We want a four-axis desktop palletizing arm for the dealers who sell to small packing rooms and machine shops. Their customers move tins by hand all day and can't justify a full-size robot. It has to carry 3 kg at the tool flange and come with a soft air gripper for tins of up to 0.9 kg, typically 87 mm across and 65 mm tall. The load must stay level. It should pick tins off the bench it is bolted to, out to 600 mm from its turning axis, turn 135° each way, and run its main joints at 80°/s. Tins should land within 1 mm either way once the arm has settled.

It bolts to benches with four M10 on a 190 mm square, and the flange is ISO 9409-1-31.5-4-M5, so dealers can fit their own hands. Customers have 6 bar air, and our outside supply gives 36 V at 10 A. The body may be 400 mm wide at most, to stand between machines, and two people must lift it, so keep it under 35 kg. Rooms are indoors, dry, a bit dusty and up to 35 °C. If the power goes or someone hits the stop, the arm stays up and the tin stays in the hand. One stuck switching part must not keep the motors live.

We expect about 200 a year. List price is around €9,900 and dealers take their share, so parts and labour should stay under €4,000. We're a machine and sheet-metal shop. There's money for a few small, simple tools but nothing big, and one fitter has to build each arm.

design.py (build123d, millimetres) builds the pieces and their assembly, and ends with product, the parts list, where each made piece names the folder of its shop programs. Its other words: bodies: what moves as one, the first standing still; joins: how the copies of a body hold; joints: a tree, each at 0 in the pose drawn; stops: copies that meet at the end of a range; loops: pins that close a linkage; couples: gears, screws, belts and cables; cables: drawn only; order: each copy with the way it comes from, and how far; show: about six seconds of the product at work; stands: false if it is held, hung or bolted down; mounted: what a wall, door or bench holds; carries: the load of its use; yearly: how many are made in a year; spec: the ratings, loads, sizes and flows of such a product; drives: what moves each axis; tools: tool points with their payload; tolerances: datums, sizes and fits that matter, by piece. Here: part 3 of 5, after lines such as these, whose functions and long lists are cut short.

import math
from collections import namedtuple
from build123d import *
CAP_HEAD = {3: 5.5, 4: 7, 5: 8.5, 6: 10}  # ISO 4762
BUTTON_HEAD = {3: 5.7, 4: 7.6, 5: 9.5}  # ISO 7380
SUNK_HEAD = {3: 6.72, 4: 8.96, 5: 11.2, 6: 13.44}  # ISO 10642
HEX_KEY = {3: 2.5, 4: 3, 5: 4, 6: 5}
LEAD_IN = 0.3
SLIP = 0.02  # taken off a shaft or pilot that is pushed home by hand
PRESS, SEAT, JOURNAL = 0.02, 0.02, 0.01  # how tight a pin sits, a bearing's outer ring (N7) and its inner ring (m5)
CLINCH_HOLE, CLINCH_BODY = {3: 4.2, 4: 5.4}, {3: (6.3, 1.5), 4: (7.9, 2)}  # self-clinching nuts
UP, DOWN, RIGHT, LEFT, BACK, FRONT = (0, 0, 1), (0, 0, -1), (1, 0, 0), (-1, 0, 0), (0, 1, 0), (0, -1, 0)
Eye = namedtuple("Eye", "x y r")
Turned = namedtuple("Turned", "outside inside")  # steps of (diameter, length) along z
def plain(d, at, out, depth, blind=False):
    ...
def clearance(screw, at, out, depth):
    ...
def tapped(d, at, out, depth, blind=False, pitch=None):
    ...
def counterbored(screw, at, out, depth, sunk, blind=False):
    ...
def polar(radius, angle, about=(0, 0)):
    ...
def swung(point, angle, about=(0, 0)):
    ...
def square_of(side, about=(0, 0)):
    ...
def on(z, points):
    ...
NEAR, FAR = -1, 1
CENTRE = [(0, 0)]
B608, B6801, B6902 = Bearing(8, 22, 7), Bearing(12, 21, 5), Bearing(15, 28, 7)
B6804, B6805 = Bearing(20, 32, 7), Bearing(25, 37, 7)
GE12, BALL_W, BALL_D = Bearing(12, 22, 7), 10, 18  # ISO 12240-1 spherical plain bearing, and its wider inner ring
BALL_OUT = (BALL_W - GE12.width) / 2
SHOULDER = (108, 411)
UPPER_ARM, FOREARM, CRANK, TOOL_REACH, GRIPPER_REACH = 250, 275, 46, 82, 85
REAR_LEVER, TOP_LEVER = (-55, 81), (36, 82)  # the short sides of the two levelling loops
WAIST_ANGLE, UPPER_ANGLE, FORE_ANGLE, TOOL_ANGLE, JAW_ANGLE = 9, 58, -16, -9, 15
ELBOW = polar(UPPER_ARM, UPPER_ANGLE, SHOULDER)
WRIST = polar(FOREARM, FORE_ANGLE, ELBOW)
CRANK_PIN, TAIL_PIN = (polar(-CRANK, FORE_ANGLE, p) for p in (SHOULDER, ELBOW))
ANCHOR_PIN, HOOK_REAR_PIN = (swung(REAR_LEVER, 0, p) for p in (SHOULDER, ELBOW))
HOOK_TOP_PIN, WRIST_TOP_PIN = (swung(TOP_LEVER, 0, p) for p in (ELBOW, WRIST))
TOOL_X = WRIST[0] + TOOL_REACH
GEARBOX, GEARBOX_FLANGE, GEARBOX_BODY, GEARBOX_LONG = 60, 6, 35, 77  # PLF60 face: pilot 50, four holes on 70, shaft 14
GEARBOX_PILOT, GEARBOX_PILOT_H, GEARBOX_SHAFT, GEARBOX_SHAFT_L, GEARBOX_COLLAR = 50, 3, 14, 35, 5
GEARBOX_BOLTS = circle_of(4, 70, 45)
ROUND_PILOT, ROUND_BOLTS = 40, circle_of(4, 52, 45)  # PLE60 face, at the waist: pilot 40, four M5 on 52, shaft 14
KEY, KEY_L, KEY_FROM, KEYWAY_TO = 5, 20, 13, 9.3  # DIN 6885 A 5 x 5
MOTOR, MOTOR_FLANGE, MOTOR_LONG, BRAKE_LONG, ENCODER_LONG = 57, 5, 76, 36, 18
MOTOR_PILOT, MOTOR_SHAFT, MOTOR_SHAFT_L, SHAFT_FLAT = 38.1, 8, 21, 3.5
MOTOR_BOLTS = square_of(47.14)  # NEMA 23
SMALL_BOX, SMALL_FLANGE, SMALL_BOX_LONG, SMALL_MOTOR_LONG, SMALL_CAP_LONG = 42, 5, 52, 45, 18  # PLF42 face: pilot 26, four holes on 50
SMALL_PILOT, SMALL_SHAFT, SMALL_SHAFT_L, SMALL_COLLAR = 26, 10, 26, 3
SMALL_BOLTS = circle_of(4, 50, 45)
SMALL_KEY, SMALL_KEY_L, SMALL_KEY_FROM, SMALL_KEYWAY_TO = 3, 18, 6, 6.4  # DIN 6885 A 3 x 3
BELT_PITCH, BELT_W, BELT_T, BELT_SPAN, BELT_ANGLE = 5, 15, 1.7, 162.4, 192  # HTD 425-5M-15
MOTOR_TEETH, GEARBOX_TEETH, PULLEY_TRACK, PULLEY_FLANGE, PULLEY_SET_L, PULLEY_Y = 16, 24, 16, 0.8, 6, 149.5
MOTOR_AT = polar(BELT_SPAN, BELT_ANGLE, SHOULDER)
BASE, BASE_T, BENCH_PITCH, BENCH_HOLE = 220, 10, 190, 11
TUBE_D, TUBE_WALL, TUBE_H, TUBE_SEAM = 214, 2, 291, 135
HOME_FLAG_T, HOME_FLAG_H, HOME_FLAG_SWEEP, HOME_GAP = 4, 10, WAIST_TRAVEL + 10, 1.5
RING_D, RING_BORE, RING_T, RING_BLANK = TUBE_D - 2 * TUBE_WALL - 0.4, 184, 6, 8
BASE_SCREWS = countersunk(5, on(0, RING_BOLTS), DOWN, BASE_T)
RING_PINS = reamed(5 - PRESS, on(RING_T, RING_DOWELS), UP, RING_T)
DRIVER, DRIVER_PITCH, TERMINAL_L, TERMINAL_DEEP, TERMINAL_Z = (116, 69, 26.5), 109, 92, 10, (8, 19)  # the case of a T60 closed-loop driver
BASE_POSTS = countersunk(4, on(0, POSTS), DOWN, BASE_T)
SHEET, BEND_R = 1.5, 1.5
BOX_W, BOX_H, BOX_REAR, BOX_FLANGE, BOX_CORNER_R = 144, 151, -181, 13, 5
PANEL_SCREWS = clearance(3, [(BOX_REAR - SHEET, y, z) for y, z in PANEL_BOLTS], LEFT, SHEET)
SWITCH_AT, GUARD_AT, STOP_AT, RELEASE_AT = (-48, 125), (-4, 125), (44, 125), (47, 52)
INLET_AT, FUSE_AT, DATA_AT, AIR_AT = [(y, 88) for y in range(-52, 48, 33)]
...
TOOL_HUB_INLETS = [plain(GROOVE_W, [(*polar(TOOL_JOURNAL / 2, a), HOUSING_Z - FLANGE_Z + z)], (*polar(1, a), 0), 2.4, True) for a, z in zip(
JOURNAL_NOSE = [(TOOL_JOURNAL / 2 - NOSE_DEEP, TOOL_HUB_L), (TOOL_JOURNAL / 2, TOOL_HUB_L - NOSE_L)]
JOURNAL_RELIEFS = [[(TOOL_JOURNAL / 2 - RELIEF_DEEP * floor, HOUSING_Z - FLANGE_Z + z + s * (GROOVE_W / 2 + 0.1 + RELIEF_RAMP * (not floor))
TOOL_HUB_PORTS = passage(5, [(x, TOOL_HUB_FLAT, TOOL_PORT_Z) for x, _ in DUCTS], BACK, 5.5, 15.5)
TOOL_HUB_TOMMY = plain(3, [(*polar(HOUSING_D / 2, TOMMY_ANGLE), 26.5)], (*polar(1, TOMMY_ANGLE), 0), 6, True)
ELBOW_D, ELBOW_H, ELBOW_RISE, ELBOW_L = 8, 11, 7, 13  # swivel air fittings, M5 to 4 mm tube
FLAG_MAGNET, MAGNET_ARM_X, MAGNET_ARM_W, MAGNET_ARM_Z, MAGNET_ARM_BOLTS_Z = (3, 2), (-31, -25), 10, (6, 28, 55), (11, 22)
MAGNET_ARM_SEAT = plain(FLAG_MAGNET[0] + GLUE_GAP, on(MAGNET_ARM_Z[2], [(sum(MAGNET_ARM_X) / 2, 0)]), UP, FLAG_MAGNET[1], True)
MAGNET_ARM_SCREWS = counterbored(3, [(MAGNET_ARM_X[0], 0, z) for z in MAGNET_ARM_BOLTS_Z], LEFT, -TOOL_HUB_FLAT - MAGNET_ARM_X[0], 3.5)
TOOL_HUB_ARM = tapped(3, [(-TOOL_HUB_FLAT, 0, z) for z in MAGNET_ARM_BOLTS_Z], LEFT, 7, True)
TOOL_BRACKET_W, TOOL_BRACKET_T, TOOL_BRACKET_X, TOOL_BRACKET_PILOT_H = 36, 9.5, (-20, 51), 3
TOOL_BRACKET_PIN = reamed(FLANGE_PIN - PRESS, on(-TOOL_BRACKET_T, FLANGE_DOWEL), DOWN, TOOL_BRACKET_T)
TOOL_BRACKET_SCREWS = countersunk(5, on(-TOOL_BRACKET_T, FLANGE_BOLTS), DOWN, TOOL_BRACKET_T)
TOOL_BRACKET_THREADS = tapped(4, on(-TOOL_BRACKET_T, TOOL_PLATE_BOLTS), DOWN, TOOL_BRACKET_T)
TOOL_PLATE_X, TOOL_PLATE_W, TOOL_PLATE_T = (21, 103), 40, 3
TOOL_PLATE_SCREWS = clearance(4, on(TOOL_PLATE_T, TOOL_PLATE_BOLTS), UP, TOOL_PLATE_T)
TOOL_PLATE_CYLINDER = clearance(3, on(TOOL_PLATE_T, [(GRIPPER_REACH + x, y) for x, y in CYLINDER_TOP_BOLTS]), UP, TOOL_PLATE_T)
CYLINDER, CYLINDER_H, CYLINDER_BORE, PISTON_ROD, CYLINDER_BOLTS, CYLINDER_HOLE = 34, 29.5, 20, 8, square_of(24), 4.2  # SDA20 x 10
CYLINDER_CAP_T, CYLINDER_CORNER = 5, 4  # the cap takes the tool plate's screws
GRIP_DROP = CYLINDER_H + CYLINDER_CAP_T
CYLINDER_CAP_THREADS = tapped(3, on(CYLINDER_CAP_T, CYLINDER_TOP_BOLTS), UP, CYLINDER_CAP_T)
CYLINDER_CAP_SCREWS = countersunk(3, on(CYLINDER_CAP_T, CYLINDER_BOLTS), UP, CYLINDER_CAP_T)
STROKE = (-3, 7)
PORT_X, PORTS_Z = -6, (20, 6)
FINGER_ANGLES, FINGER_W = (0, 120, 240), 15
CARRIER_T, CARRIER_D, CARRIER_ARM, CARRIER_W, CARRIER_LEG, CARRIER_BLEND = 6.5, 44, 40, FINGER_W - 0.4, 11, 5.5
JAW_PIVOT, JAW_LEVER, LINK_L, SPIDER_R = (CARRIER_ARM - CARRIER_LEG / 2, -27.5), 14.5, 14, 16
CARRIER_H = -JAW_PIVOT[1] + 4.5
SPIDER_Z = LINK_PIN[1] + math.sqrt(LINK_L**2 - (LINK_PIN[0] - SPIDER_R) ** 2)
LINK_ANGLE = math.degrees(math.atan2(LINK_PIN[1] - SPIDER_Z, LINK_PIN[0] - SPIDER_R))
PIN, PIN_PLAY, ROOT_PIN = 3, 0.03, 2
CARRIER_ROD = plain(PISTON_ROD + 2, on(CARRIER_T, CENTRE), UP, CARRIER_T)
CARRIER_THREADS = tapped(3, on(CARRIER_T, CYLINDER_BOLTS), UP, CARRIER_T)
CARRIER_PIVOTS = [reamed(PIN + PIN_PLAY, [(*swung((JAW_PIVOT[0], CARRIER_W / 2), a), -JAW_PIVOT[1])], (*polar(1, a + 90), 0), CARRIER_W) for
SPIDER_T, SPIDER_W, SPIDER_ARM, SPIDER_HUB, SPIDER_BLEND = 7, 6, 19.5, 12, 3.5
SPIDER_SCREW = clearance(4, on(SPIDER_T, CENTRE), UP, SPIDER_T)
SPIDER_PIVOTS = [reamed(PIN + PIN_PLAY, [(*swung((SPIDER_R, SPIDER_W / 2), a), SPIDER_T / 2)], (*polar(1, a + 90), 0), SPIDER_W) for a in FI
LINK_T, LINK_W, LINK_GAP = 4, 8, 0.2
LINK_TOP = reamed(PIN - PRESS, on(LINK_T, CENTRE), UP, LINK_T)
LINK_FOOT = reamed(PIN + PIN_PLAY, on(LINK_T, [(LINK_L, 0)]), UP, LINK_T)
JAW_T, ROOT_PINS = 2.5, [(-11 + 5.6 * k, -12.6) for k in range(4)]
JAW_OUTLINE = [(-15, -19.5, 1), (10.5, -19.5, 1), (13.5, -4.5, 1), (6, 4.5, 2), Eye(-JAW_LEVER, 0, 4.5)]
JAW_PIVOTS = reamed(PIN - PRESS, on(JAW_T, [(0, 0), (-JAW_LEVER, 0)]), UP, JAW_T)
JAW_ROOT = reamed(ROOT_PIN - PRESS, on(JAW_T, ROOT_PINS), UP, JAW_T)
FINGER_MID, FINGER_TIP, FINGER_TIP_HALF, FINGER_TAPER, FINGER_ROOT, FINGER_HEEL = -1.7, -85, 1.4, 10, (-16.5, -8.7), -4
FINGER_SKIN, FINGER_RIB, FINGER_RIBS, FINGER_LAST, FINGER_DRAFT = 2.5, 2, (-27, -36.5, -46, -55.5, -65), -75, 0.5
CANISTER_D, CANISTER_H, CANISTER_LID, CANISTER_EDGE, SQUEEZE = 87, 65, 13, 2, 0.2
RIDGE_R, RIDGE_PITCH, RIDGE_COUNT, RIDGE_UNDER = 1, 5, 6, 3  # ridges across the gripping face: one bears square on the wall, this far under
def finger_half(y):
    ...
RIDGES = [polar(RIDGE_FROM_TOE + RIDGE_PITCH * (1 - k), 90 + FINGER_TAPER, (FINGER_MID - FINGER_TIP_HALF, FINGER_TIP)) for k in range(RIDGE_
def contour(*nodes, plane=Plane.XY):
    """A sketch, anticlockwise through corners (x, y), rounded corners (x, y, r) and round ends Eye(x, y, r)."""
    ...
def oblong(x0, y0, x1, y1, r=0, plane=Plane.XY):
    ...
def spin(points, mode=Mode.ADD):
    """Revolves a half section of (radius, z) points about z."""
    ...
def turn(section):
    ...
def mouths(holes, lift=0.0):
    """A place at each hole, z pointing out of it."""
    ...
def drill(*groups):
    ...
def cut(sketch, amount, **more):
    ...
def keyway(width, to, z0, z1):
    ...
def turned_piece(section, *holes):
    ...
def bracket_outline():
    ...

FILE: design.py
def bracket_windows():
    """The window under the cross bar and the fork over it, seen from the front."""
    inside, plane = (UPRIGHT_T, 2 * BRACKET_HALF - UPRIGHT_T), Plane.YZ.offset(BRACKET_REAR)
    return [oblong(y0, inside[0], y1, inside[1], WINDOW_R, plane) for y0, y1 in ((BRACKET_FLOOR, BRACKET_BAR[0]), (BRACKET_BAR[1], TOP_LEVER[1] + UPRIGHT_W))]


def bracket_gap():
    """The gap between the ears, seen from the rear."""
    return oblong(2 * BRACKET_BOTTOM, UPRIGHT_T, BRACKET_BAR[0], 2 * BRACKET_HALF - UPRIGHT_T, 9, Plane.YZ.offset(BRACKET_REAR))


def make_wrist_bracket():
    with BuildPart() as bracket:
        extrude(bracket_outline(), 2 * BRACKET_HALF)
        for window in bracket_windows():
            cut(window, UPRIGHT_W)
        cut(bracket_gap(), -2 * BRACKET_BOSS)
        drill(BRACKET_PIVOT, BRACKET_EYE, BRACKET_SHELF, BRACKET_PINS, BRACKET_ACCESS, BRACKET_CLIP)
    return bracket.part

def shelf_outline():
    return oblong(SHELF_REAR, -SHELF_W / 2, SHELF_FRONT, SHELF_W / 2, 0.5)


def make_wrist_shelf():
    with BuildPart() as shelf:
        extrude(shelf_outline(), SHELF_T)
        drill(SHELF_BORE, SHELF_GEARBOX, SHELF_HOUSING, SHELF_SENSOR, SHELF_THREADS, SHELF_PINS, SHELF_FEEDS, SHELF_PORTS)
    return shelf.part


def make_spindle_housing():
    with BuildPart() as housing:
        turn(SPINDLE_HOUSING)
        with BuildSketch(Plane.XZ):
            with Locations(*[(0, z) for z in GROOVES_Z]):
                Rectangle(GROOVE_D / 2, GROOVE_W, align=(Align.MIN, Align.CENTER))
        revolve(axis=Axis.Z, mode=Mode.SUBTRACT)
        drill(HOUSING_SCREWS, *HOUSING_TOMMY, *HOUSING_FEEDS, *HOUSING_PLUGS)
    return housing.part


def tool_hub_flat():
    """The seat of both air fittings; a quarter turn on, that of the magnet's arm."""
    return oblong(-HOUSING_D / 4, TOOL_HUB_FLAT, HOUSING_D / 4, HOUSING_D / 2 + 1)


def make_tool_hub():
    with BuildPart() as hub:
        turn(TOOL_HUB)
        for line in (JOURNAL_NOSE, *JOURNAL_RELIEFS):
            spin([*line, (GROOVE_D / 2, line[-1][1]), (GROOVE_D / 2, line[0][1])], Mode.SUBTRACT)
        keyway(SMALL_KEY, SMALL_KEYWAY_TO, TOOL_HUB_RECESS, TOOL_HUB_L)
        for a in (0, 90):
            cut(Rot(0, 0, a) * tool_hub_flat(), TOOL_HUB_H)
        drill(TOOL_HUB_ARM, TOOL_HUB_THREADS, TOOL_HUB_PIN, TOOL_HUB_TOMMY, *TOOL_HUB_DUCTS, *TOOL_HUB_INLETS, TOOL_HUB_PORTS)
    return hub.part


def make_magnet_arm():
    """Carries the magnet for the home switch, whatever hand is on the flange."""
    (outer, inner), (low, step, top) = MAGNET_ARM_X, MAGNET_ARM_Z
    with BuildPart() as arm:
        extrude(contour((outer, low), (-TOOL_HUB_FLAT, low), (-TOOL_HUB_FLAT, step), (inner, step), (inner, top), (outer, top), plane=Plane.XZ), MAGNET_ARM_W / 2, both=True)
        drill(MAGNET_ARM_SCREWS, MAGNET_ARM_SEAT)
    return arm.part


def make_tool_bracket():
    """It stays on the wrist: hands are changed at the tool plate's three screws."""
    with BuildPart() as bracket:
        extrude(oblong(TOOL_BRACKET_X[0], -TOOL_BRACKET_W / 2, TOOL_BRACKET_X[1], TOOL_BRACKET_W / 2, 1, Plane.XY.offset(-TOOL_BRACKET_T)), TOOL_BRACKET_T)
        with BuildSketch():
            Circle((FLANGE_RECESS - SLIP) / 2)
        extrude(amount=TOOL_BRACKET_PILOT_H)
        chamfer(bracket.edges().filter_by_position(Axis.Z, TOOL_BRACKET_PILOT_H - 0.01, TOOL_BRACKET_PILOT_H + 0.01).filter_by(GeomType.CIRCLE), LEAD_IN)
        drill(TOOL_BRACKET_SCREWS, TOOL_BRACKET_THREADS, TOOL_BRACKET_PIN)
    return bracket.part


def make_tool_plate():
    with BuildPart() as plate:
        extrude(oblong(TOOL_PLATE_X[0], -TOOL_PLATE_W / 2, TOOL_PLATE_X[1], TOOL_PLATE_W / 2, 1), TOOL_PLATE_T)
        drill(TOOL_PLATE_SCREWS, TOOL_PLATE_CYLINDER)
    return plate.part


# ================================================================ Gripper
def cylinder_section():
    """The cylinder's profile, with a groove in each side."""
    with BuildSketch(mode=Mode.PRIVATE) as section:
        RectangleRounded(CYLINDER, CYLINDER, CYLINDER_CORNER)
        with PolarLocations(CYLINDER / 2, 4):
            Rectangle(4, 1.5, mode=Mode.SUBTRACT)
    return section.sketch


def make_cylinder_cap():
    with BuildPart() as cap:
        extrude(cylinder_section(), CYLINDER_CAP_T)
        drill(CYLINDER_CAP_THREADS, CYLINDER_CAP_SCREWS)
    return cap.part


def three_arms(hub, reach, width, blend):
    with BuildSketch(mode=Mode.PRIVATE) as star:
        Circle(hub / 2)
        with PolarLocations(reach / 2, 3):
            Rectangle(reach, width)
        fillet([v for v in star.vertices() if abs(math.hypot(v.X, v.Y) - hub / 2) < 1e-4], blend)
    return star.sketch


def carrier_outline():
    return three_arms(CARRIER_D, CARRIER_ARM, CARRIER_W, CARRIER_BLEND)


def spider_outline():
    return three_arms(SPIDER_HUB, SPIDER_ARM, SPIDER_W, SPIDER_BLEND)


def carrier_legs():
    return [Rot(0, 0, a) * oblong(CARRIER_ARM - CARRIER_LEG, -CARRIER_W / 2, CARRIER_ARM, CARRIER_W / 2) for a in FINGER_ANGLES]


def make_jaw_carrier():
    """z points down from the cylinder."""
    with BuildPart() as carrier:
        extrude(carrier_outline(), CARRIER_T)
        for leg in carrier_legs():
            extrude(leg, CARRIER_H)
        drill(CARRIER_ROD, CARRIER_THREADS, *CARRIER_PIVOTS)
    return carrier.part


def make_spider():
    with BuildPart() as spider:
        extrude(spider_outline(), SPIDER_T)
        drill(SPIDER_SCREW, *SPIDER_PIVOTS)
    return spider.part


def make_jaw_link():
    with BuildPart() as link:
        extrude(contour(Eye(0, 0, LINK_W / 2), Eye(LINK_L, 0, LINK_W / 2)), LINK_T)
        drill(LINK_TOP, LINK_FOOT)
    return link.part


def make_jaw_plate():
    with BuildPart() as plate:
        extrude(contour(*JAW_OUTLINE), JAW_T)
        drill(JAW_PIVOTS, JAW_ROOT)
    return plate.part


def make_finger():
    """A fin-ray ladder that bends round what it presses; parted at z = 0."""
    edge = lambda s, y, inset=0: (FINGER_MID + s * (finger_half(y) - inset), y)
    tops = [FINGER_ROOT[0]] + [y - FINGER_RIB / 2 for y in FINGER_RIBS]
    bottoms = [y + FINGER_RIB / 2 for y in FINGER_RIBS] + [FINGER_LAST]
    outline = contour(edge(-1, FINGER_TIP), edge(1, FINGER_TIP), edge(1, FINGER_HEEL), edge(1, FINGER_HEEL, FINGER_SKIN), edge(1, FINGER_ROOT[1], FINGER_SKIN), edge(-1, FINGER_ROOT[1]))
    with BuildPart() as finger:
        extrude(outline, FINGER_W / 2, both=True, taper=FINGER_DRAFT)
        for top, bottom in zip(tops, bottoms):
            window = contour(edge(-1, bottom, FINGER_SKIN), edge(1, bottom, FINGER_SKIN), edge(1, top, FINGER_SKIN), edge(-1, top, FINGER_SKIN))
            cut(window, FINGER_W / 2, both=True, taper=-FINGER_DRAFT)
        with BuildSketch():
            with Locations(*RIDGES):
                Circle(RIDGE_R)
        extrude(amount=FINGER_W / 2, both=True, taper=FINGER_DRAFT)
        drill(plain(ROOT_PIN, on(FINGER_W / 2, ROOT_PINS), UP, FINGER_W))
    return finger.part


# ================================================================ Bought parts
def shank(d, length, top=0):
    tip = min(0.12 * d, 0.6)
    return [(0, -length), (d / 2 - tip, -length), (d / 2, tip - length), (d / 2, top)]


def socket_screw(section, key, top, depth):
    with BuildPart() as screw:
        spin(section)
        with BuildSketch(Plane.XY.offset(top)):
            RegularPolygon(key / 2, 6, major_radius=False)
        extrude(amount=-depth, mode=Mode.SUBTRACT)
    return screw.part


def screw(standard, d, length):
    if standard == "ISO4762":
        r = CAP_HEAD[d] / 2
        return socket_screw(shank(d, length) + [(r, 0), (r, 0.9 * d), (r - 0.08 * d, d), (0, d)], HEX_KEY[d], d, 0.55 * d)
    if standard == "ISO7380":
        r, h = BUTTON_HEAD[d] / 2, 0.55 * d
        return socket_screw(shank(d, length) + [(r, 0), (r, 0.15 * h), (0.91 * r, 0.4 * h), (0.7 * r, 0.76 * h), (0.44 * r, h), (0, h)], {3: 2, 4: 2.5, 5: 3}[d], h, 0.6 * h)
    if standard == "ISO10642":
        r = SUNK_HEAD[d] / 2
        return socket_screw(shank(d, length, d / 2 - r) + [(r, 0), (0, 0)], {3: 2, 4: 2.5, 5: 3, 6: 4}[d], 0, 0.44 * d)
    return socket_screw(shank(d, length) + [(0, 0)], d / 2, 0, 0.39 * length)


def annulus(bore, outside, height, z=0):
    with BuildPart() as ring:
        spin([(bore / 2, z), (outside / 2, z), (outside / 2, z + height), (bore / 2, z + height)])
    return ring.part


def nut(d, across, height):
    with BuildPart() as hexagon:
        with BuildSketch():
            RegularPolygon(across / 2, 6, major_radius=False)
            Circle(d / 2, mode=Mode.SUBTRACT)
        extrude(amount=height)
    return hexagon.part


def thin_nut(d, across):
    return nut(d, across, d / 2)


def dowel(d, length):
    with BuildPart() as pin:
        spin([(0, 0), (0.4 * d, 0), (d / 2, d / 10), (d / 2, length - d / 10), (0.4 * d, length), (0, length)])
    return pin.part


def clinch_nut(d):
    across, height = CLINCH_BODY[d]
    return stack((CLINCH_HOLE[d], -0.9, 0), (across, 0, height), bore=d)


def bearing_ring(bearing, inner):
    split = bearing.bore + 0.32 * (bearing.outside - bearing.bore)
    outside, bore = (split, bearing.bore) if inner else (bearing.outside, split + 0.4)
    return turned_piece(Turned([(outside, bearing.width)], [(bore, bearing.width)]))


def plain_ring(inner):
    """A ring of a spherical plain bearing; z = 0 is the inner ring's face."""
    with BuildPart() as ring:
        if inner:
            add(annulus(GE12.bore, BALL_D + 1, BALL_W))
        else:
            add(Pos(0, 0, BALL_OUT) * turned_piece(Turned([(GE12.outside, GE12.width)], [(GE12.bore, GE12.width)])))
        with Locations((0, 0, BALL_W / 2)):
            Sphere(BALL_D / 2 - SLIP * inner, mode=Mode.INTERSECT if inner else Mode.SUBTRACT)
    return ring.part


SLEW_INNER_THREADS = tapped(5, on(SLEW.width, SLEW_INNER_BOLTS), UP, SLEW.width)
SLEW_OUTER_SCREWS = counterbored(5, on(SLEW.width, SLEW_OUTER_BOLTS), UP, SLEW.width, 5.4)


def slew_ring(inner):
    with BuildPart() as ring:
        add(annulus(SLEW.bore, SLEW_SPLIT - 0.4, SLEW.width) if inner else annulus(SLEW_SPLIT, SLEW.outside, SLEW.width))
        drill(SLEW_INNER_THREADS if inner else SLEW_OUTER_SCREWS)
    return ring.part


def key_outline(width, length, start, radius):
    """A key's round-ended outline, on the plane of its seat in the shaft's +x side."""
    return contour(Eye(0, start + width / 2, width / 2), Eye(0, start + length - width / 2, width / 2), plane=Plane.YZ.offset(radius - 0.6 * round(width)))


def parallel_key(width, length, start, radius):
    with BuildPart() as key:
        extrude(key_outline(width, length, start, radius), width)
    return key.part


def block(side, z0, z1, corner, notch=0):
    """A square length of a motor or gearbox, with round corners or with notches for its screws."""
    with BuildSketch(Plane.XY.offset(z0), mode=Mode.PRIVATE) as section:
        if notch:
            Rectangle(side, side)
            with Locations(*square_of(side)):
                RectangleRounded(2 * notch, 2 * notch, corner, mode=Mode.SUBTRACT)
        else:
            RectangleRounded(side, side, corner)
    extrude(section.sketch, z1 - z0)


def hollow(*steps):
    """Cuts a stepped room of (diameter, z0, z1) along z."""
    for d, z0, z1 in steps:
        spin([(0, z0), (d / 2, z0), (d / 2, z1), (0, z1)], Mode.SUBTRACT)


def rounds(*steps):
    for d, z0, z1 in steps:
        spin([(0, z0), (d / 2, z0), (d / 2, z1), (0, z1)])


def plug(x0, x1, width, z0, z1):
    """A keyed socket with its plug, on the x axis."""
    extrude(oblong(x0, -width / 2, x1, width / 2, plane=Plane.XY.offset(z0)), z1 - z0)


# 60 mm planetary gearbox: z runs along its output shaft, from the flange's face
GEARBOX_INPUT_THREADS = tapped(5, on(-GEARBOX_LONG, GEARBOX_BOLTS), DOWN, GEARBOX_LONG - GEARBOX_BODY)  # a straight driver reaches the flange screws through these
GEARBOX_SHAFT_THREAD = tapped(5, [(0, 0, GEARBOX_SHAFT_L)], UP, 12.5, True)
ROUND_FACE_THREADS = tapped(5, on(0, ROUND_BOLTS), UP, 8, True)
CARRIER_END = -48  # planets and ring gear are left undrawn
GEAR_ROOM = (17.2, -12, GEARBOX_PILOT_H), (44.4, -GEARBOX_BODY, -12)


def gearbox_body():
    with BuildPart() as case:
        block(GEARBOX, -GEARBOX_FLANGE, 0, 5)
        block(GEARBOX - 1, -GEARBOX_BODY, -GEARBOX_FLANGE, 5, 10)
        rounds((GEARBOX_PILOT, 0, GEARBOX_PILOT_H))
        hollow(*GEAR_ROOM)
        drill(clearance(5, on(0, GEARBOX_BOLTS), UP, GEARBOX_FLANGE))
    return case.part


def gearbox_adapter(belt_driven=True):
    with BuildPart() as adapter:
        block(GEARBOX - 1, -GEARBOX_LONG, -GEARBOX_BODY, 2)
        spin([(0, -GEARBOX_LONG), (45, -GEARBOX_LONG), (45, -56), (35, -56), (35, -44), (32, -GEARBOX_BODY), (0, -GEARBOX_BODY)], Mode.INTERSECT)
        if belt_driven:
            rounds((MOTOR_PILOT, -GEARBOX_LONG - 2, -GEARBOX_LONG))
            drill(GEARBOX_INPUT_THREADS)
        hollow((44.4, CARRIER_END - 0.2, -GEARBOX_BODY), (24.4, -GEARBOX_LONG + 6, CARRIER_END), (MOTOR_SHAFT + 0.2, -GEARBOX_LONG - 2, CARRIER_END))
    return adapter.part


def gearbox_output():
    with BuildPart() as output:
        rounds((44, CARRIER_END, -12.2), (17, -12.2, GEARBOX_COLLAR), (GEARBOX_SHAFT, GEARBOX_COLLAR, GEARBOX_SHAFT_L))
        hollow((10.4, CARRIER_END, CARRIER_END + 14))
        cut(key_outline(KEY - PRESS, KEY_L, KEY_FROM, GEARBOX_SHAFT / 2), KEY)
        drill(GEARBOX_SHAFT_THREAD)
    return output.part


def sun_shaft(z=0):
    rounds((10, z + CARRIER_END - 0.4, z + CARRIER_END + 13.8), (24, z - GEARBOX_LONG + 6.2, z + CARRIER_END - 0.4), (MOTOR_SHAFT, z - GEARBOX_LONG - 2, z - GEARBOX_LONG + 6.2))


def gearbox_input():
    tip = -GEARBOX_LONG - 24
    with BuildPart() as sun:
        sun_shaft()
        rounds((MOTOR_SHAFT, tip, -GEARBOX_LONG))
        cut(oblong(SHAFT_FLAT, -4, 5, 4, plane=Plane.XY.offset(tip)), 20)
    return sun.part


# NEMA 23 closed-loop stepper: z runs along its shaft, from the flange's face
def stepper_stator(pilot=True):
    with BuildPart() as stator:
        block(MOTOR, -MOTOR_FLANGE, 0, 5)
        block(MOTOR, -MOTOR_LONG, -MOTOR_FLANGE, 4.5, 9.5)
        if pilot:
            rounds((MOTOR_PILOT, 0, 1.6))
            drill(plain(5, on(0, MOTOR_BOLTS), UP, MOTOR_FLANGE))
        plug(MOTOR / 2 - 1, MOTOR / 2 + 1, 14, -MOTOR_LONG + 4, -MOTOR_LONG + 14)
        hollow((MOTOR_SHAFT + 0.2, -MOTOR_LONG, 1.6), (36.4, -MOTOR_LONG + 9, -9))
    return stator.part


def rotor_core(tail):
    rounds((36, -MOTOR_LONG + 9.2, -9.2), (MOTOR_SHAFT, -MOTOR_LONG - tail, 0))


def stepper_rotor():
    with BuildPart() as rotor:
        rotor_core(BRAKE_LONG + 8)
        rounds((MOTOR_SHAFT, 0, MOTOR_SHAFT_L))
        cut(oblong(SHAFT_FLAT, -4, 5, 4, plane=Plane.XY.offset(3)), MOTOR_SHAFT_L)
    return rotor.part


def stepper_brake():
    with BuildPart() as brake:
        rounds((53, -MOTOR_LONG - BRAKE_LONG, -MOTOR_LONG))
        plug(24, MOTOR / 2 + 1, 9, -MOTOR_LONG - 22, -MOTOR_LONG - 14)
        hollow((MOTOR_SHAFT + 0.2, -MOTOR_LONG - BRAKE_LONG, -MOTOR_LONG))
    return brake.part


def stepper_encoder():
    with BuildPart() as encoder:
        rounds((50, -ENCODER_LONG, 0))
        plug(22, MOTOR / 2 + 1, 14, -14, -4)
        hollow((MOTOR_SHAFT + 0.2, -10, 0))
    return encoder.part


def waist_gearbox():
    with BuildPart() as case:
        rounds((GEARBOX, -GEARBOX_BODY, 0), (ROUND_PILOT, 0, GEARBOX_PILOT_H))
        hollow(*GEAR_ROOM)
        drill(ROUND_FACE_THREADS)
        add(gearbox_adapter(belt_driven=False))
    return case.part


def waist_rotor():
    with BuildPart() as rotor:
        rotor_core(BRAKE_LONG + 8)
        sun_shaft(GEARBOX_LONG)
    return rotor.part


# 42 mm gearmotor: z runs along its output shaft, from the flange's face
SMALL_SHAFT_THREAD = tapped(4, [(0, 0, SMALL_SHAFT_L)], UP, 10, True)
SMALL_FLANGE_THREADS = tapped(3, on(0, SMALL_BOLTS), UP, SMALL_FLANGE)
SMALL_MOTOR_END = -SMALL_BOX_LONG - SMALL_MOTOR_LONG


def wrist_gearbox():
    with BuildPart() as case:
        block(SMALL_BOX, -SMALL_FLANGE, 0, 0.5)
        block(SMALL_BOX - 2, -38, -SMALL_FLANGE, 3, 6)
        block(SMALL_BOX - 2, -SMALL_BOX_LONG, -38, 1, 9)
        rounds((SMALL_PILOT, 0, 2))
        hollow((12.2, -10, 2), (30.4, -36, -10), (14.4, -SMALL_BOX_LONG, -36))
        drill(SMALL_FLANGE_THREADS, plain(6, [(0, SMALL_BOX / 2 - 1, -44)], BACK, 12))
    return case.part


def wrist_output():
    with BuildPart() as output:
        rounds((30, -35.8, -10.2), (12, -10.2, SMALL_COLLAR), (SMALL_SHAFT, SMALL_COLLAR, SMALL_SHAFT_L))
        hollow((7.4, -36, -26))
        cut(key_outline(SMALL_KEY - PRESS, SMALL_KEY_L, SMALL_KEY_FROM, SMALL_SHAFT / 2), SMALL_KEY)
        drill(SMALL_SHAFT_THREAD)
    return output.part


def wrist_stator():
    with BuildPart() as stator:
        block(SMALL_BOX, -SMALL_BOX_LONG - SMALL_FLANGE, -SMALL_BOX_LONG, 0.5)
        block(SMALL_BOX - 4, SMALL_MOTOR_END, -SMALL_BOX_LONG - SMALL_FLANGE, 3)
        plug(-SMALL_BOX / 2 - 3, -SMALL_BOX / 2 + 3, 24, -SMALL_BOX_LONG - 11, -SMALL_BOX_LONG - 1)
        hollow((5.2, SMALL_MOTOR_END, -SMALL_BOX_LONG), (24.4, SMALL_MOTOR_END + 7, -SMALL_BOX_LONG - 7))
    return stator.part


def wrist_encoder():
    with BuildPart() as encoder:
        block(SMALL_BOX - 3, SMALL_MOTOR_END - SMALL_CAP_LONG, SMALL_MOTOR_END, 0.5)
        hollow((5.2, SMALL_MOTOR_END - 10, SMALL_MOTOR_END))
    return encoder.part


def wrist_rotor():
    with BuildPart() as rotor:
        rounds((5, SMALL_MOTOR_END - 8, -40), (24, SMALL_MOTOR_END + 7.2, -SMALL_BOX_LONG - 7.2), (14, -SMALL_BOX_LONG + 0.2, -36.2), (7, -36.2, -26.2))
    return rotor.part


def pulley_radius(teeth):
    return teeth * BELT_PITCH / math.pi / 2 - 0.57


def pulley_sets(teeth):
    """Two set screws, sunk between the teeth; the first bears on the shaft's flat."""
    r = pulley_radius(teeth)
    return [tapped(4, [(*polar(r, a), PULLEY_FLANGE + PULLEY_TRACK / 2)], (*polar(1, a), 0), r - MOTOR_SHAFT / 2) for a in (0, 90)]


def pulley(teeth, flanged):
    r, width = pulley_radius(teeth), PULLEY_TRACK + 2 * PULLEY_FLANGE
    with BuildPart() as wheel:
        with BuildSketch():
            Circle(r)
            with PolarLocations(r - 0.65, teeth):
                Circle(1.5, mode=Mode.SUBTRACT)
        extrude(amount=width)
        if flanged:
            rounds((2 * r + 6, 0, PULLEY_FLANGE), (2 * r + 6, width - PULLEY_FLANGE, width))
        hollow((MOTOR_SHAFT, 0, width))
        drill(*pulley_sets(teeth))
    return wheel.part


def timing_belt():
    loop = lambda more: contour(Eye(0, 0, pulley_radius(GEARBOX_TEETH) + more), Eye(BELT_SPAN, 0, pulley_radius(MOTOR_TEETH) + more))
    with BuildPart() as belt:
        extrude(loop(BELT_T), BELT_W)
        cut(loop(0), BELT_W)
    return belt.part


def footed_box(length, width, height, pitch, foot=2.5, threaded=False, terminals=False):
    """An electrical unit with a screw lug at each end of x; a driver has its keyed terminal plugs along +y."""
    end, lugs = pitch / 2 - 4.5, on(foot, [(-pitch / 2, 0), (pitch / 2, 0)])
    with BuildPart() as unit:
        extrude(oblong(-length / 2, -width / 2, length / 2, width / 2, 2), foot)
        extrude(oblong(-end, -width / 2, end, width / 2, 1), height)
        if terminals:
            extrude(oblong(-TERMINAL_L / 2, width / 2, TERMINAL_L / 2, width / 2 + TERMINAL_DEEP, plane=Plane.XY.offset(TERMINAL_Z[0])), TERMINAL_Z[1] - TERMINAL_Z[0])
        drill((tapped if threaded else clearance)(3, lugs, UP, foot))
    return unit.part


def contactor():
    """Its terminals lie on the two decks beside the nose."""
    length, width, height = CONTACTOR
    with BuildPart() as unit:
        with BuildSketch(Plane.XY.offset(CONTACTOR_FOOT)):
            Rectangle(length, width)
            with Locations(*CONTACTOR_BOLTS):
                Rectangle(10, 10, mode=Mode.SUBTRACT)
        extrude(amount=CONTACTOR_DECK - CONTACTOR_FOOT)
        extrude(oblong(-length / 2, -width / 2, length / 2, width / 2), CONTACTOR_FOOT)
        extrude(oblong(-CONTACTOR_NOSE / 2, -width / 2, CONTACTOR_NOSE / 2, width / 2, 1), height)
        drill(CONTACTOR_SCREWS)
    return unit.part


def harness_clip():
    """Its screw stands on the origin, and the harness runs along x."""
    with BuildPart() as clip:
        extrude(contour((-CLIP_BAND / 2, -CLIP_REACH), (CLIP_BAND / 2, -CLIP_REACH), Eye(0, 0, CLIP_BAND / 2)), CLIP_T)
        with BuildSketch(Plane.YZ):
            with Locations((-CLIP_REACH, CLIP_RISE)):
                Circle(CLIP_RISE)
                Circle(BRAID_D / 2, mode=Mode.SUBTRACT)
        extrude(amount=CLIP_W / 2, both=True)
        drill(clearance(4, on(CLIP_T, CENTRE), UP, CLIP_T))
    return clip.part


def key_switch():
    with BuildPart() as switch:
        rounds((15, -35, 0), (16, -12, 0), (20, 0, 3), (14, 3, 6))
        cut(oblong(-1, -4, 1, 4, plane=Plane.XY.offset(6)), -12)
    return switch.part


def fan():
    """Frame, hub and struts; the blades are left off"""
    with BuildPart() as frame:
        with BuildSketch():
            RectangleRounded(FAN, FAN, 4)
            Circle(FAN / 2 - 1, mode=Mode.SUBTRACT)
            Circle(FAN / 4)
            with PolarLocations(FAN / 4, 4, 45):
                Rectangle(FAN / 2 - 1, 1.5)
        extrude(amount=FAN_T)
        drill(clearance(3, on(FAN_T, FAN_BOLTS), UP, FAN_T))
    return frame.part


def fan_filter():
    """Its foam mat lies under the round cover, which snaps off between the screws"""
    with BuildPart() as holder:
        with BuildSketch():
            RectangleRounded(FAN, FAN, 4)
        extrude(amount=FILTER_T)
        rounds((FAN - 2, 0, FILTER_T + FILTER_COVER_T))
        drill(clearance(3, on(FILTER_T, FAN_BOLTS), UP, FILTER_T))
    return holder.part


def grommet(length, width):
    """Lines a hole or slot in the bulkhead."""
    with BuildPart() as liner:
        for more, z, height, mode in ((0, 0, BULKHEAD_T, Mode.ADD), (3, -1.5, 1.5, Mode.ADD), (3, BULKHEAD_T, 1.5, Mode.ADD), (-3, -1.5, BULKHEAD_T + 3, Mode.SUBTRACT)):
            with BuildSketch(Plane.XY.offset(z)):
                SlotOverall(length + more, width + more) if length > width else Circle((width + more) / 2)
            extrude(amount=height, mode=mode)
    return liner.part


def solenoid_valve():
    length, width, height = VALVE
    with BuildPart() as valve:
        extrude(oblong(-length / 2, -width / 2 + 2, length / 2, width / 2 - 2, 1), height - 1)
        extrude(oblong(-23, -width / 2, 23, width / 2, 1), height)
        drill(clearance(3, on(height, VALVE_BOLTS), UP, height))
    return valve.part


WAIST_SWITCH_H, WAIST_SWITCH_EAR = 22.5, 6
WAIST_SWITCH_SCREWS = clearance(3, on(WAIST_SWITCH_EAR, [(0, s * HOME_EARS) for s in (-1, 1)]), UP, WAIST_SWITCH_EAR)


def waist_switch():
    """It looks inward, level with the flag; the bare tube lies beyond its reach."""
    with BuildPart() as switch:
        extrude(oblong(-6, -15, 6, 15, 3), WAIST_SWITCH_EAR)
        extrude(oblong(TUBE_D / 2 + HOME_FLAG_T + HOME_GAP - HOME_X, -7, HOME_OUT, 7, 1), WAIST_SWITCH_H)
        drill(WAIST_SWITCH_SCREWS)
    return switch.part


def stack(*steps, bore=0):
    with BuildPart() as part:
        rounds(*steps)
        if bore:
            hollow((bore, steps[0][1], steps[-1][2]))
    return part.part


def o_ring(bore):
    with BuildPart() as ring:
        Torus((bore + CORD) / 2, CORD / 2)
    return ring.part


def harness_insert():
    with BuildPart() as insert:
        rounds((INSERT_D, 0, INSERT_H), (INSERT_FLANGE[0], INSERT_H, INSERT_H + INSERT_FLANGE[1]))
        with BuildSketch():
            for name, d in RISERS.items():
                with Locations(polar(RISER_R, RISER_ANGLES[name])):
                    Circle(0.45 * d)
        extrude(amount=INSERT_H + INSERT_FLANGE[1], mode=Mode.SUBTRACT)
    return insert.part


def air_elbow():
    """Its tube leaves along x."""
    with BuildPart() as elbow:
        rounds((5, -4, 0), (ELBOW_D, 0, ELBOW_H))
        with Locations(Plane.YZ.location):
            with Locations((0, ELBOW_RISE)):
                Cylinder(ELBOW_D / 2 - 0.2, ELBOW_L, align=(Align.CENTER, Align.CENTER, Align.MIN))
                Cylinder(1.2, ELBOW_L, align=(Align.CENTER, Align.CENTER, Align.MIN), mode=Mode.SUBTRACT)
        hollow((2.6, -4, ELBOW_RISE + 1.5))
    return elbow.part


def rocker_switch():
    with BuildPart() as switch:
        extrude(oblong(-10.5, -7.5, 10.5, 7.5, 0.5), 2)
        extrude(oblong(-9.5, -6.35, 9.5, 6.35), -11)
        extrude(oblong(-3.9, -2.4, 3.9, 2.4), -17.1)
        extrude(contour((-8.3, 2), (8.3, 2), (8.3, 5.1), (-8.3, 3.1), plane=Plane.XZ), 5, both=True)
    return switch.part


CYLINDER_PORTS = tapped(5, [(PORT_X, CYLINDER / 2, z) for z in PORTS_Z], BACK, 4.5, True)
CYLINDER_WALL, PISTON_T, ROD_END = 5, 6, SPIDER_Z + SPIDER_T / 2
PISTON_THREAD = tapped(4, [(0, 0, ROD_END)], DOWN, 8, True)


def cylinder_body():
    with BuildPart() as body:
        extrude(cylinder_section(), CYLINDER_H)
        hollow((PISTON_ROD + 0.1, 0, CYLINDER_WALL), (CYLINDER_BORE, CYLINDER_WALL, CYLINDER_WALL + PISTON_T + STROKE[1] - STROKE[0]))
        drill(plain(CYLINDER_HOLE, on(0, CYLINDER_BOLTS), DOWN, CYLINDER_H), CYLINDER_PORTS, plain(2, CYLINDER_PORTS.at, BACK, 11))
    return body.part


def cylinder_piston():
    under = CYLINDER_WALL - STROKE[0]
    with BuildPart() as piston:
        rounds((PISTON_ROD, ROD_END, under), (CYLINDER_BORE - 0.1, under, under + PISTON_T))
        drill(PISTON_THREAD)
    return piston.part

def canister():
    r = CANISTER_D / 2
    with BuildPart() as can:
        revolve(contour((0, -CANISTER_H), (r, -CANISTER_H, CANISTER_EDGE), (r, -CANISTER_LID - 1), (r - 1, -CANISTER_LID - 1), (r - 1, -CANISTER_LID + 1),
                        (r, -CANISTER_LID + 1), (r, 0, CANISTER_EDGE), (0, 0), plane=Plane.XZ), Axis.Z)
    return can.part


# ================================================================ Where each copy stands
def facing(side, point, y, angle=0.0):
    """A frame at point (x, z) and y, whose x points along angle and whose z points to that side."""
    return Pos(point[0], y, point[1]) * Rot(90, 0, 0) * Rot(0, 0, angle) * Rot(90 + 90 * side, 0, 0)


def through(side, y, points, origin=(0, 0), angle=0.0):
    return [facing(side, swung(p, angle, origin), y) for p in points]


def at(frames, holes, lift=0.0):
    """A screw's place at each of these holes, in each frame."""
    frames, groups = (v if isinstance(v, list) else [v] for v in (frames, holes))
    return [frame * mouth for frame in frames for group in groups for mouth in mouths(group, lift - group.sunk)]


def lifted(frames, z):
    return [frame * Pos(0, 0, z) for frame in frames]


SIDES, FLIP = (NEAR, FAR), Rot(180, 0, 0)
base = Rot(0, 0, -WAIST_ANGLE)
pedestal, deck, floor = base * Pos(0, 0, BASE_T), base * Pos(0, 0, DECK_Z), Pos(0, 0, FLOOR_Z)
bridge = deck * Pos(PINION_X, 0, -BRIDGE_H)
waist_hub = Pos(0, 0, FLOOR_Z - HUB_FLANGE_T - HUB_STEM)
pinion_turn = Rot(0, 0, (180 - WAIST_ANGLE * GEAR_TEETH) / PINION_TEETH)
pinion = base * Pos(PINION_X, 0, GEAR_Z - PINION_HUB_L) * pinion_turn
waist_motor = bridge * Pos(0, 0, -GEARBOX_LONG) * Rot(0, 0, 90)
pedestal_rings = [pedestal * Pos(0, 0, RING_T) * FLIP, deck * Pos(0, 0, -RING_T)]
harness_anchor, lid = base * Pos(0, 0, HARNESS_Z), Pos(0, 0, FLOOR_TOP)
panel = lambda spot, depth=0: pedestal * Plane((BOX_REAR - SHEET + depth, *spot), x_dir=FRONT, z_dir=LEFT).location
gearboxes = [facing(-s, SHOULDER, s * (CHEEK_Y + CHEEK_T)) for s in SIDES]
outputs = [facing(-s, SHOULDER, s * (CHEEK_Y + CHEEK_T), angle) for s, angle in zip(SIDES, (FORE_ANGLE, UPPER_ANGLE))]
motors = [facing(s, MOTOR_AT, s * (BELT_Y - MOTOR_WEB)) for s in SIDES]
pulleys = [facing(s, point, s * PULLEY_Y) for point in (SHOULDER, MOTOR_AT) for s in SIDES]
belt_plates = [facing(s, SHOULDER, s * (BELT_Y - BELT_PLATE_T)) for s in SIDES]
cross = Plane((CROSS_X, 0, FLOOR_TOP), x_dir=BACK, z_dir=RIGHT).location
bulkhead = Plane((WALL_FRONT, 0, FLOOR_TOP), x_dir=BACK, z_dir=RIGHT).location
board = Plane((WALL_FRONT - BOARD_SPACER, 0, FLOOR_TOP + BOARD_Z), x_dir=FRONT, z_dir=LEFT).location
waist_home = Pos(HOME_X, 0, FLOOR_Z) * FLIP
uppers = [facing(s, SHOULDER, s * UPPER_Y, UPPER_ANGLE) for s in SIDES]
fores = [facing(s, ELBOW, s * FORE_Y, FORE_ANGLE) for s in SIDES]
crank = facing(NEAR, SHOULDER, -FORE_Y, FORE_ANGLE)
drive_hub = facing(NEAR, SHOULDER, HUB_OUT, UPPER_ANGLE)
idler_cap = uppers[0] * Pos(0, 0, PLATE_T)
upper_cover = facing(NEAR, SHOULDER, 0, UPPER_ANGLE)
web = upper_cover * Pos(*WEB_FROM) * Rot(0, 0, WEB_ANGLE)
upper_arm, forearm, wrist = (Pos(x, 0, z) * Rot(0, -angle, 0) for (x, z), angle in ((SHOULDER, UPPER_ANGLE), (ELBOW, FORE_ANGLE), (WRIST, 0)))  # x along each, z to its back
contactors = [pedestal * Pos(*p, SHEET) for p in CONTACTORS_AT]
# The harness's clips, from turret to wrist
clips = [Pos(CROSS_X, CROSS_CLIP.at[0][0], FLOOR_TOP + CROSS_CLIP.at[0][1]) * Rot(0, -90, 0) * Rot(0, 0, 180), upper_arm * Pos(*WEB_SEAT_BOLTS[0], UPPER_COVER_TOP),
         upper_arm * Pos(COVER_TAB_ROOT[0], CLIP_Y, COVER_TAB_ROOT[1]) * Rot(0, COVER_TAB_ANGLE, 0) * Pos(COVER_TAB_CLIP, 0, SHEET / 2),
         *[forearm * Pos(x, CLIP_Y, CLIP_PLATE_Y) * Rot(0, 180, 0) for x in FORE_CLIPS_X], wrist * Pos(CLIP_POST_X, WRIST_LANE_Y + CLIP_REACH, BRACKET_FLOOR + CLIP_POST[1])]
# Each pinned rod eye: a frame on the plate that carries it, z toward the rod, and that plate's thickness
ROD_EYES = [(facing(FAR, CRANK_PIN, -FORE_Y), CRANK_T), (facing(FAR, TAIL_PIN, -FORE_Y), PLATE_T), (facing(FAR, ANCHOR_PIN, HOOK_Y + HOOK_T), HOOK_T),
            (facing(FAR, HOOK_REAR_PIN, HOOK_Y + HOOK_T), HOOK_T), (facing(NEAR, HOOK_TOP_PIN, HOOK_Y), HOOK_T)]
eyes, eye_backs = [frame for frame, _ in ROD_EYES], [frame * Pos(0, 0, -t) * FLIP for frame, t in ROD_EYES]
push_eyes, push_caps, rod_eyes = eyes[:2], eye_backs[:2], eyes[2:]
rod_bearings = lifted(rod_eyes, ROD_RING_L) + [facing(NEAR, WRIST_TOP_PIN, HOOK_Y - ROD_RING_L)]
elbow_bearings, wrist_bearings = [facing(s, ELBOW, s * (ELBOW_HALF - BALL_W)) for s in SIDES], [facing(s, WRIST, s * FORE_Y) for s in SIDES]
hook_bearings = [facing(FAR, ELBOW, HOOK_Y + k * B6902.width) for k in range(2)]
pivot_caps = lifted(elbow_bearings, BALL_W) + lifted(wrist_bearings, B6801.width)
end_caps = [facing(s, WRIST_TOP_PIN, s * BRACKET_HALF) for s in SIDES] + [facing(NEAR, SHOULDER, UPPER_Y - HUB_L)]
bracket = facing(NEAR, WRIST, BRACKET_HALF)
shelf, housing = Pos(TOOL_X, 0, SHELF_TOP - SHELF_T), Pos(TOOL_X, 0, HOUSING_Z)
wrist_drive = Pos(TOOL_X, 0, SHELF_TOP) * FLIP
tool = Pos(TOOL_X, 0, FLANGE_Z) * Rot(0, 0, TOOL_ANGLE)
tool_shaft = wrist_drive * Rot(0, 0, -TOOL_ANGLE)
pin_caps = eye_backs[2:] + [tool * Pos(0, 0, TOOL_HUB_RECESS) * FLIP]  # the last holds the tool hub on its shaft
grip = tool * Pos(GRIPPER_REACH, 0, -GRIP_DROP)
cylinder_cap = grip * Pos(0, 0, CYLINDER_H)
fingers = [grip * Rot(0, 0, a) * Rot(90, 0, 0) for a in FINGER_ANGLES]
jaws = [f * Pos(*JAW_PIVOT) * Rot(0, 0, JAW_ANGLE) for f in fingers]
links = [f * Pos(SPIDER_R, SPIDER_Z) * Rot(0, 0, LINK_ANGLE) for f in fingers]
JAW_HALF = FINGER_W / 2 + JAW_T
elbows = [frame * Plane(p, x_dir=way, z_dir=ports.out).location for frame, ports, way in ((shelf, SHELF_PORTS, UP), (tool, TOOL_HUB_PORTS, DOWN), (grip, CYLINDER_PORTS, LEFT)) for p in ports.at]


def threads(*groups):
    return [{"male": False, "d": h.d, "pitch": h.pitch, "from": list(p), "to": list(Vector(p) - Vector(h.out) * h.depth)} for h in groups for p in h.at]


def male(d, pitch, z0, z1):
    return [{"male": True, "d": d, "pitch": pitch, "from": [0, 0, z0], "to": [0, 0, z1]}]


ALU, ALU_STRONG, ALU_SHEET = "aluminium 6061-T6", "aluminium 7075-T6", "aluminium 5052-H32"
STAINLESS, ALLOY = "stainless steel 303", "alloy steel 42CrMo4"  # the alloy steel is bought quenched and tempered
BLACK, WHITE, GREY, BRIGHT = "#1c1c1e anodised", "#f1eeea paint", "#55524f paint", "aluminium"
PIECES, PLACES, SHAPES = {}, {}, {}


def made(name, material, finish, places):
    folder = name.lower().replace(" ", "_")
    PIECES[name], PLACES[name], SHAPES[name] = {"folder": folder, "material": material, "finish": finish}, places, globals()["make_" + folder]


def bought(name, sold_as, shape, places, **more):
    PIECES[name], PLACES[name], SHAPES[name] = {"bought": sold_as, **more}, places, shape


def screws(name, standard, d, length, places, finish="blackened steel"):
    """All screws come with a nylon locking patch (DIN 267-28)."""
    bought(name, f"{standard} M{d}x{length}", lambda: screw(standard, d, length), places, finish=finish)


def dowels(name, d, length, places, **more):
    bought(name, f"ISO2338 {d}x{length}", lambda: dowel(d, length), places, **more)


def magnets(name, d, height, places):
    bought(name, f"MAGNET {d}x{height}", lambda: stack((d, 0, height)), places, finish="blackened steel")


def o_rings(name, bore, places):
    bought(name, f"ORING {bore}x{CORD}", lambda: o_ring(bore), places, material="rubber NBR")


def bearings(name, number, size, places):
    bought(f"{name} inner ring", f"BEARING {number}", lambda: bearing_ring(size, True), places)
    bought(f"{name} outer ring", f"BEARING {number}", lambda: bearing_ring(size, False), places)


CAP, BUTTON, SUNK, SET, STEEL = "ISO4762", "ISO7380", "ISO10642", "ISO4026", "stainless steel"
MOTOR_BLACK, PLASTIC = "#19191b paint", "black plastic"

# ---------------------------------------------------------------- Pedestal
made("Base plate", ALU, BLACK, [base])
made("Pedestal tube", "mild steel S235", GREY, [pedestal])
made("Home flag", "mild steel S235", GREY, [pedestal * Pos(0, 0, TUBE_H - HOME_FLAG_H)])
made("Pedestal ring", "mild steel S235", GREY, pedestal_rings)
made("Pedestal box", "steel DC01", GREY, [pedestal])
made("Connector panel", "steel DC01", GREY, [pedestal])
screws("Base screw", SUNK, 5, 16, at(base, BASE_SCREWS))
dowels("Ring dowel", 5, 12, at(pedestal_rings, RING_PINS, -RING_T))
made("Harness anchor", ALU, BRIGHT, [harness_anchor])
made("Coil tube", "PVC", "grey plastic", lifted([harness_anchor], INSERT_H))
screws("Post screw", SUNK, 4, 20, at(base, BASE_POSTS))
screws("Harness anchor screw", SUNK, 4, 25, at(harness_anchor, HARNESS_SCREWS))
bought("Clinch nut", "CLINCH M3", lambda: clinch_nut(3), [p * FLIP for p in at(pedestal, PANEL_SCREWS, -2 * SHEET)])
bought("Large clinch nut", "CLINCH M4", lambda: clinch_nut(4), at(pedestal, TRAY_NUTS) + at(upper_cover, COVER_TAB_NUT))
screws("Panel screw", BUTTON, 3, 6, at(pedestal, PANEL_SCREWS), STEEL)
bought("Power inlet", "GX16 keyed panel socket, 2 poles, 60 V 10 A", lambda: stack((16, -14, 10), (20, 0, 2)), [panel(INLET_AT)], finish="chrome", grams=18, threads=male(16, 1, 0, -12))
bought("Fuse holder", "panel fuse holder with 5 x 20 fuse, T 8 A", lambda: stack((10, -28, 0), (12, -10, 0), (15, 0, 9)), [panel(FUSE_AT)], finish=PLASTIC, grams=8, threads=male(12, 1, 0, -10))
bought("Main switch", "SWITCH rocker", rocker_switch, [panel(SWITCH_AT)], finish=PLASTIC)
bought("Stop button", "emergency stop button 16 mm, two opening contacts, 24 V 3 A", lambda: stack((15, -30, 0), (16, -12, 0), (20, 0, 4), (12, 4, 12), (30, 12, 22)), [panel(STOP_AT)], finish="#c0281e plastic", grams=22, threads=male(16, 1, 0, -12))
bought("Brake release button", "key switch 16 mm with spring return, two closing contacts, 24 V 3 A", key_switch, [panel(RELEASE_AT)], finish="chrome", grams=25, threads=male(16, 1, 0, -12))
m12_socket = lambda: stack((12, -12, 12), (17, 0, 3))
bought("Guard socket", "M12 keyed panel socket, 8 poles, for the stop button, guard switch and reset button outside the guard, two channels each", m12_socket, [panel(GUARD_AT)], finish="chrome", grams=12, threads=male(12, 1, 0, -11))
bought("Data socket", "M12 keyed panel socket, 5 poles, RS-485", m12_socket, [panel(DATA_AT)], finish="chrome", grams=12, threads=male(12, 1, 0, -11))
bought("Air inlet", "push-in bulkhead union for 4 mm tube, 1 MPa", lambda: stack((12, -16, 0), (15, 0, 4), (10, 4, 12), bore=2.5), [panel(AIR_AT)], finish="chrome", grams=14, threads=male(12, 1, 0, -14))
bought("Large panel nut", "ISO4035 M16x1", lambda: thin_nut(16, 24), [panel(p, SHEET) * FLIP for p in LARGE_FITTINGS])
bought("Small panel nut", "ISO4035 M12x1", lambda: thin_nut(12, 18), [panel(p, SHEET) * FLIP for p in SMALL_FITTINGS])
lugs = lambda pitch: threads(tapped(3, on(4, [(-pitch / 2, 0), (pitch / 2, 0)]), UP, 4))
bought("Converter", "DC converter 36 V to 24 V 3 A", lambda: footed_box(*CONVERTER, CONVERTER_PITCH, 4, True), [pedestal * Pos(*CONVERTER_AT, SHEET)], finish=BRIGHT, grams=110, threads=lugs(CONVERTER_PITCH))
screws("Tray screw", BUTTON, 3, 6, [pedestal * Pos(*p) * FLIP for p in CONVERTER_FEET])
bought("Contactor", "mini contactor 45 x 58 x 57, 20 A, three closing contacts and a mirror opening contact, coil 24 V 3 W", contactor, contactors, finish=PLASTIC, grams=230)
screws("Contactor screw", CAP, 4, 10, at(contactors, CONTACTOR_SCREWS))

# ---------------------------------------------------------------- Waist
made("Waist deck", ALU, BLACK, [deck])
made("Waist bridge", ALU, BLACK, [bridge])
made("Mesh eccentric", STAINLESS, STEEL, [bridge * Pos(*BRIDGE_SETTER, BRIDGE_H - ECCENTRIC_H)])
made("Waist hub", ALU, BRIGHT, [waist_hub])
made("Waist gear", ALLOY, "blackened steel", [Pos(0, 0, GEAR_Z)])
made("Waist pinion", ALLOY, "blackened steel", [pinion])
bearings("Pinion", 6805, B6805, lifted([pinion], PINION_L - PINION_JOURNAL_L))
SLEW_UNIT = "crossed roller bearing RU85, 55 x 120 x 15, sealed"
bought("Slewing inner ring", SLEW_UNIT, lambda: slew_ring(True), [Pos(0, 0, SLEW_Z)], finish="steel", material="bearing steel 100Cr6", grams=380, threads=threads(SLEW_INNER_THREADS))
bought("Slewing outer ring", SLEW_UNIT, lambda: slew_ring(False), [base * Pos(0, 0, SLEW_Z)], finish="steel", material="bearing steel 100Cr6", grams=620)
WAIST_UNIT = "NEMA 23 closed-loop stepper motor 2.2 N m, 36 V 4 A, with 1000-line encoder, spring-applied brake 1.2 N m, 24 V 5 W, and 15:1 planetary gearbox PLE60, 5 arcmin"
bought("Waist gearbox", WAIST_UNIT, waist_gearbox, [bridge], finish="#d98b2b paint", grams=650, threads=threads(ROUND_FACE_THREADS))
bought("Waist gearbox shaft", WAIST_UNIT, gearbox_output, [bridge * pinion_turn], finish="steel", grams=330)
bought("Waist stator", WAIST_UNIT, lambda: stepper_stator(False), [waist_motor], finish=MOTOR_BLACK, grams=760)
bought("Waist brake", WAIST_UNIT, stepper_brake, [waist_motor], finish="steel", grams=300)
bought("Waist encoder", WAIST_UNIT, stepper_encoder, lifted([waist_motor], -MOTOR_LONG - BRAKE_LONG), finish=PLASTIC, grams=40)
bought("Waist rotor", WAIST_UNIT, waist_rotor, [waist_motor], finish="steel", grams=360)
bought("Gearbox key", "parallel key DIN 6885 A 5 x 5 x 20", lambda: parallel_key(KEY, KEY_L, KEY_FROM, GEARBOX_SHAFT / 2), [bridge * pinion_turn, *outputs], finish="steel", material="steel C45")
dowels("Bridge dowel", 4, 12, at(bridge, BRIDGE_PINS, -6))
dowels("Gear dowel", 4, 12, at(waist_hub, WAIST_HUB_PINS, -6))
bought("Stop pin", "hardened dowel pin ISO 8734 8 x 26", lambda: dowel(*STOP_PIN), at(deck, DECK_BUFFERS, -DECK_T) + at(floor, FLOOR_STOP, -STOP_PIN[1] / 2), finish="steel", material="bearing steel 100Cr6")
bought("Waist buffer", "polyurethane bush 8 x 20 x 14, 90 Shore A", lambda: annulus(STOP_PIN[0] - 2 * SQUEEZE, BUFFER_D, BUFFER_H), at(deck, DECK_BUFFERS), finish="black rubber", material="TPU")
bought("Harness insert", "slit and flanged strain-relief insert for a 36 mm bore, eight holes", harness_insert, [base * Pos(0, 0, INSERT_Z), harness_anchor], finish="black rubber", material="rubber NBR")
screws("Deck screw", CAP, 5, 20, at(deck, DECK_SCREWS))
screws("Slewing ring screw", CAP, 5, 20, at(base * Pos(0, 0, SLEW_Z), SLEW_OUTER_SCREWS))
screws("Bridge screw", CAP, 5, 55, at(bridge, BRIDGE_SCREWS))
screws("Waist gearbox screw", CAP, 5, 14, [bridge * Pos(*p, BRIDGE_T) for p in ROUND_BOLTS])
screws("Gear screw", CAP, 4, 20, at(Pos(0, 0, GEAR_Z), GEAR_SCREWS))
screws("Pinion set screw", SET, 4, 4, at(pinion, PINION_SETS[0]))
screws("Pinion lock screw", SET, 4, 6, at(pinion, PINION_SETS[1]))

# ---------------------------------------------------------------- Turret
made("Turret floor", ALU, BLACK, [floor])
made("Cheek", ALU, BLACK, [facing(NEAR, SHOULDER, y) for y in (-CHEEK_Y, CHEEK_Y + CHEEK_T)])
made("Cross plate", ALU, BLACK, [cross])
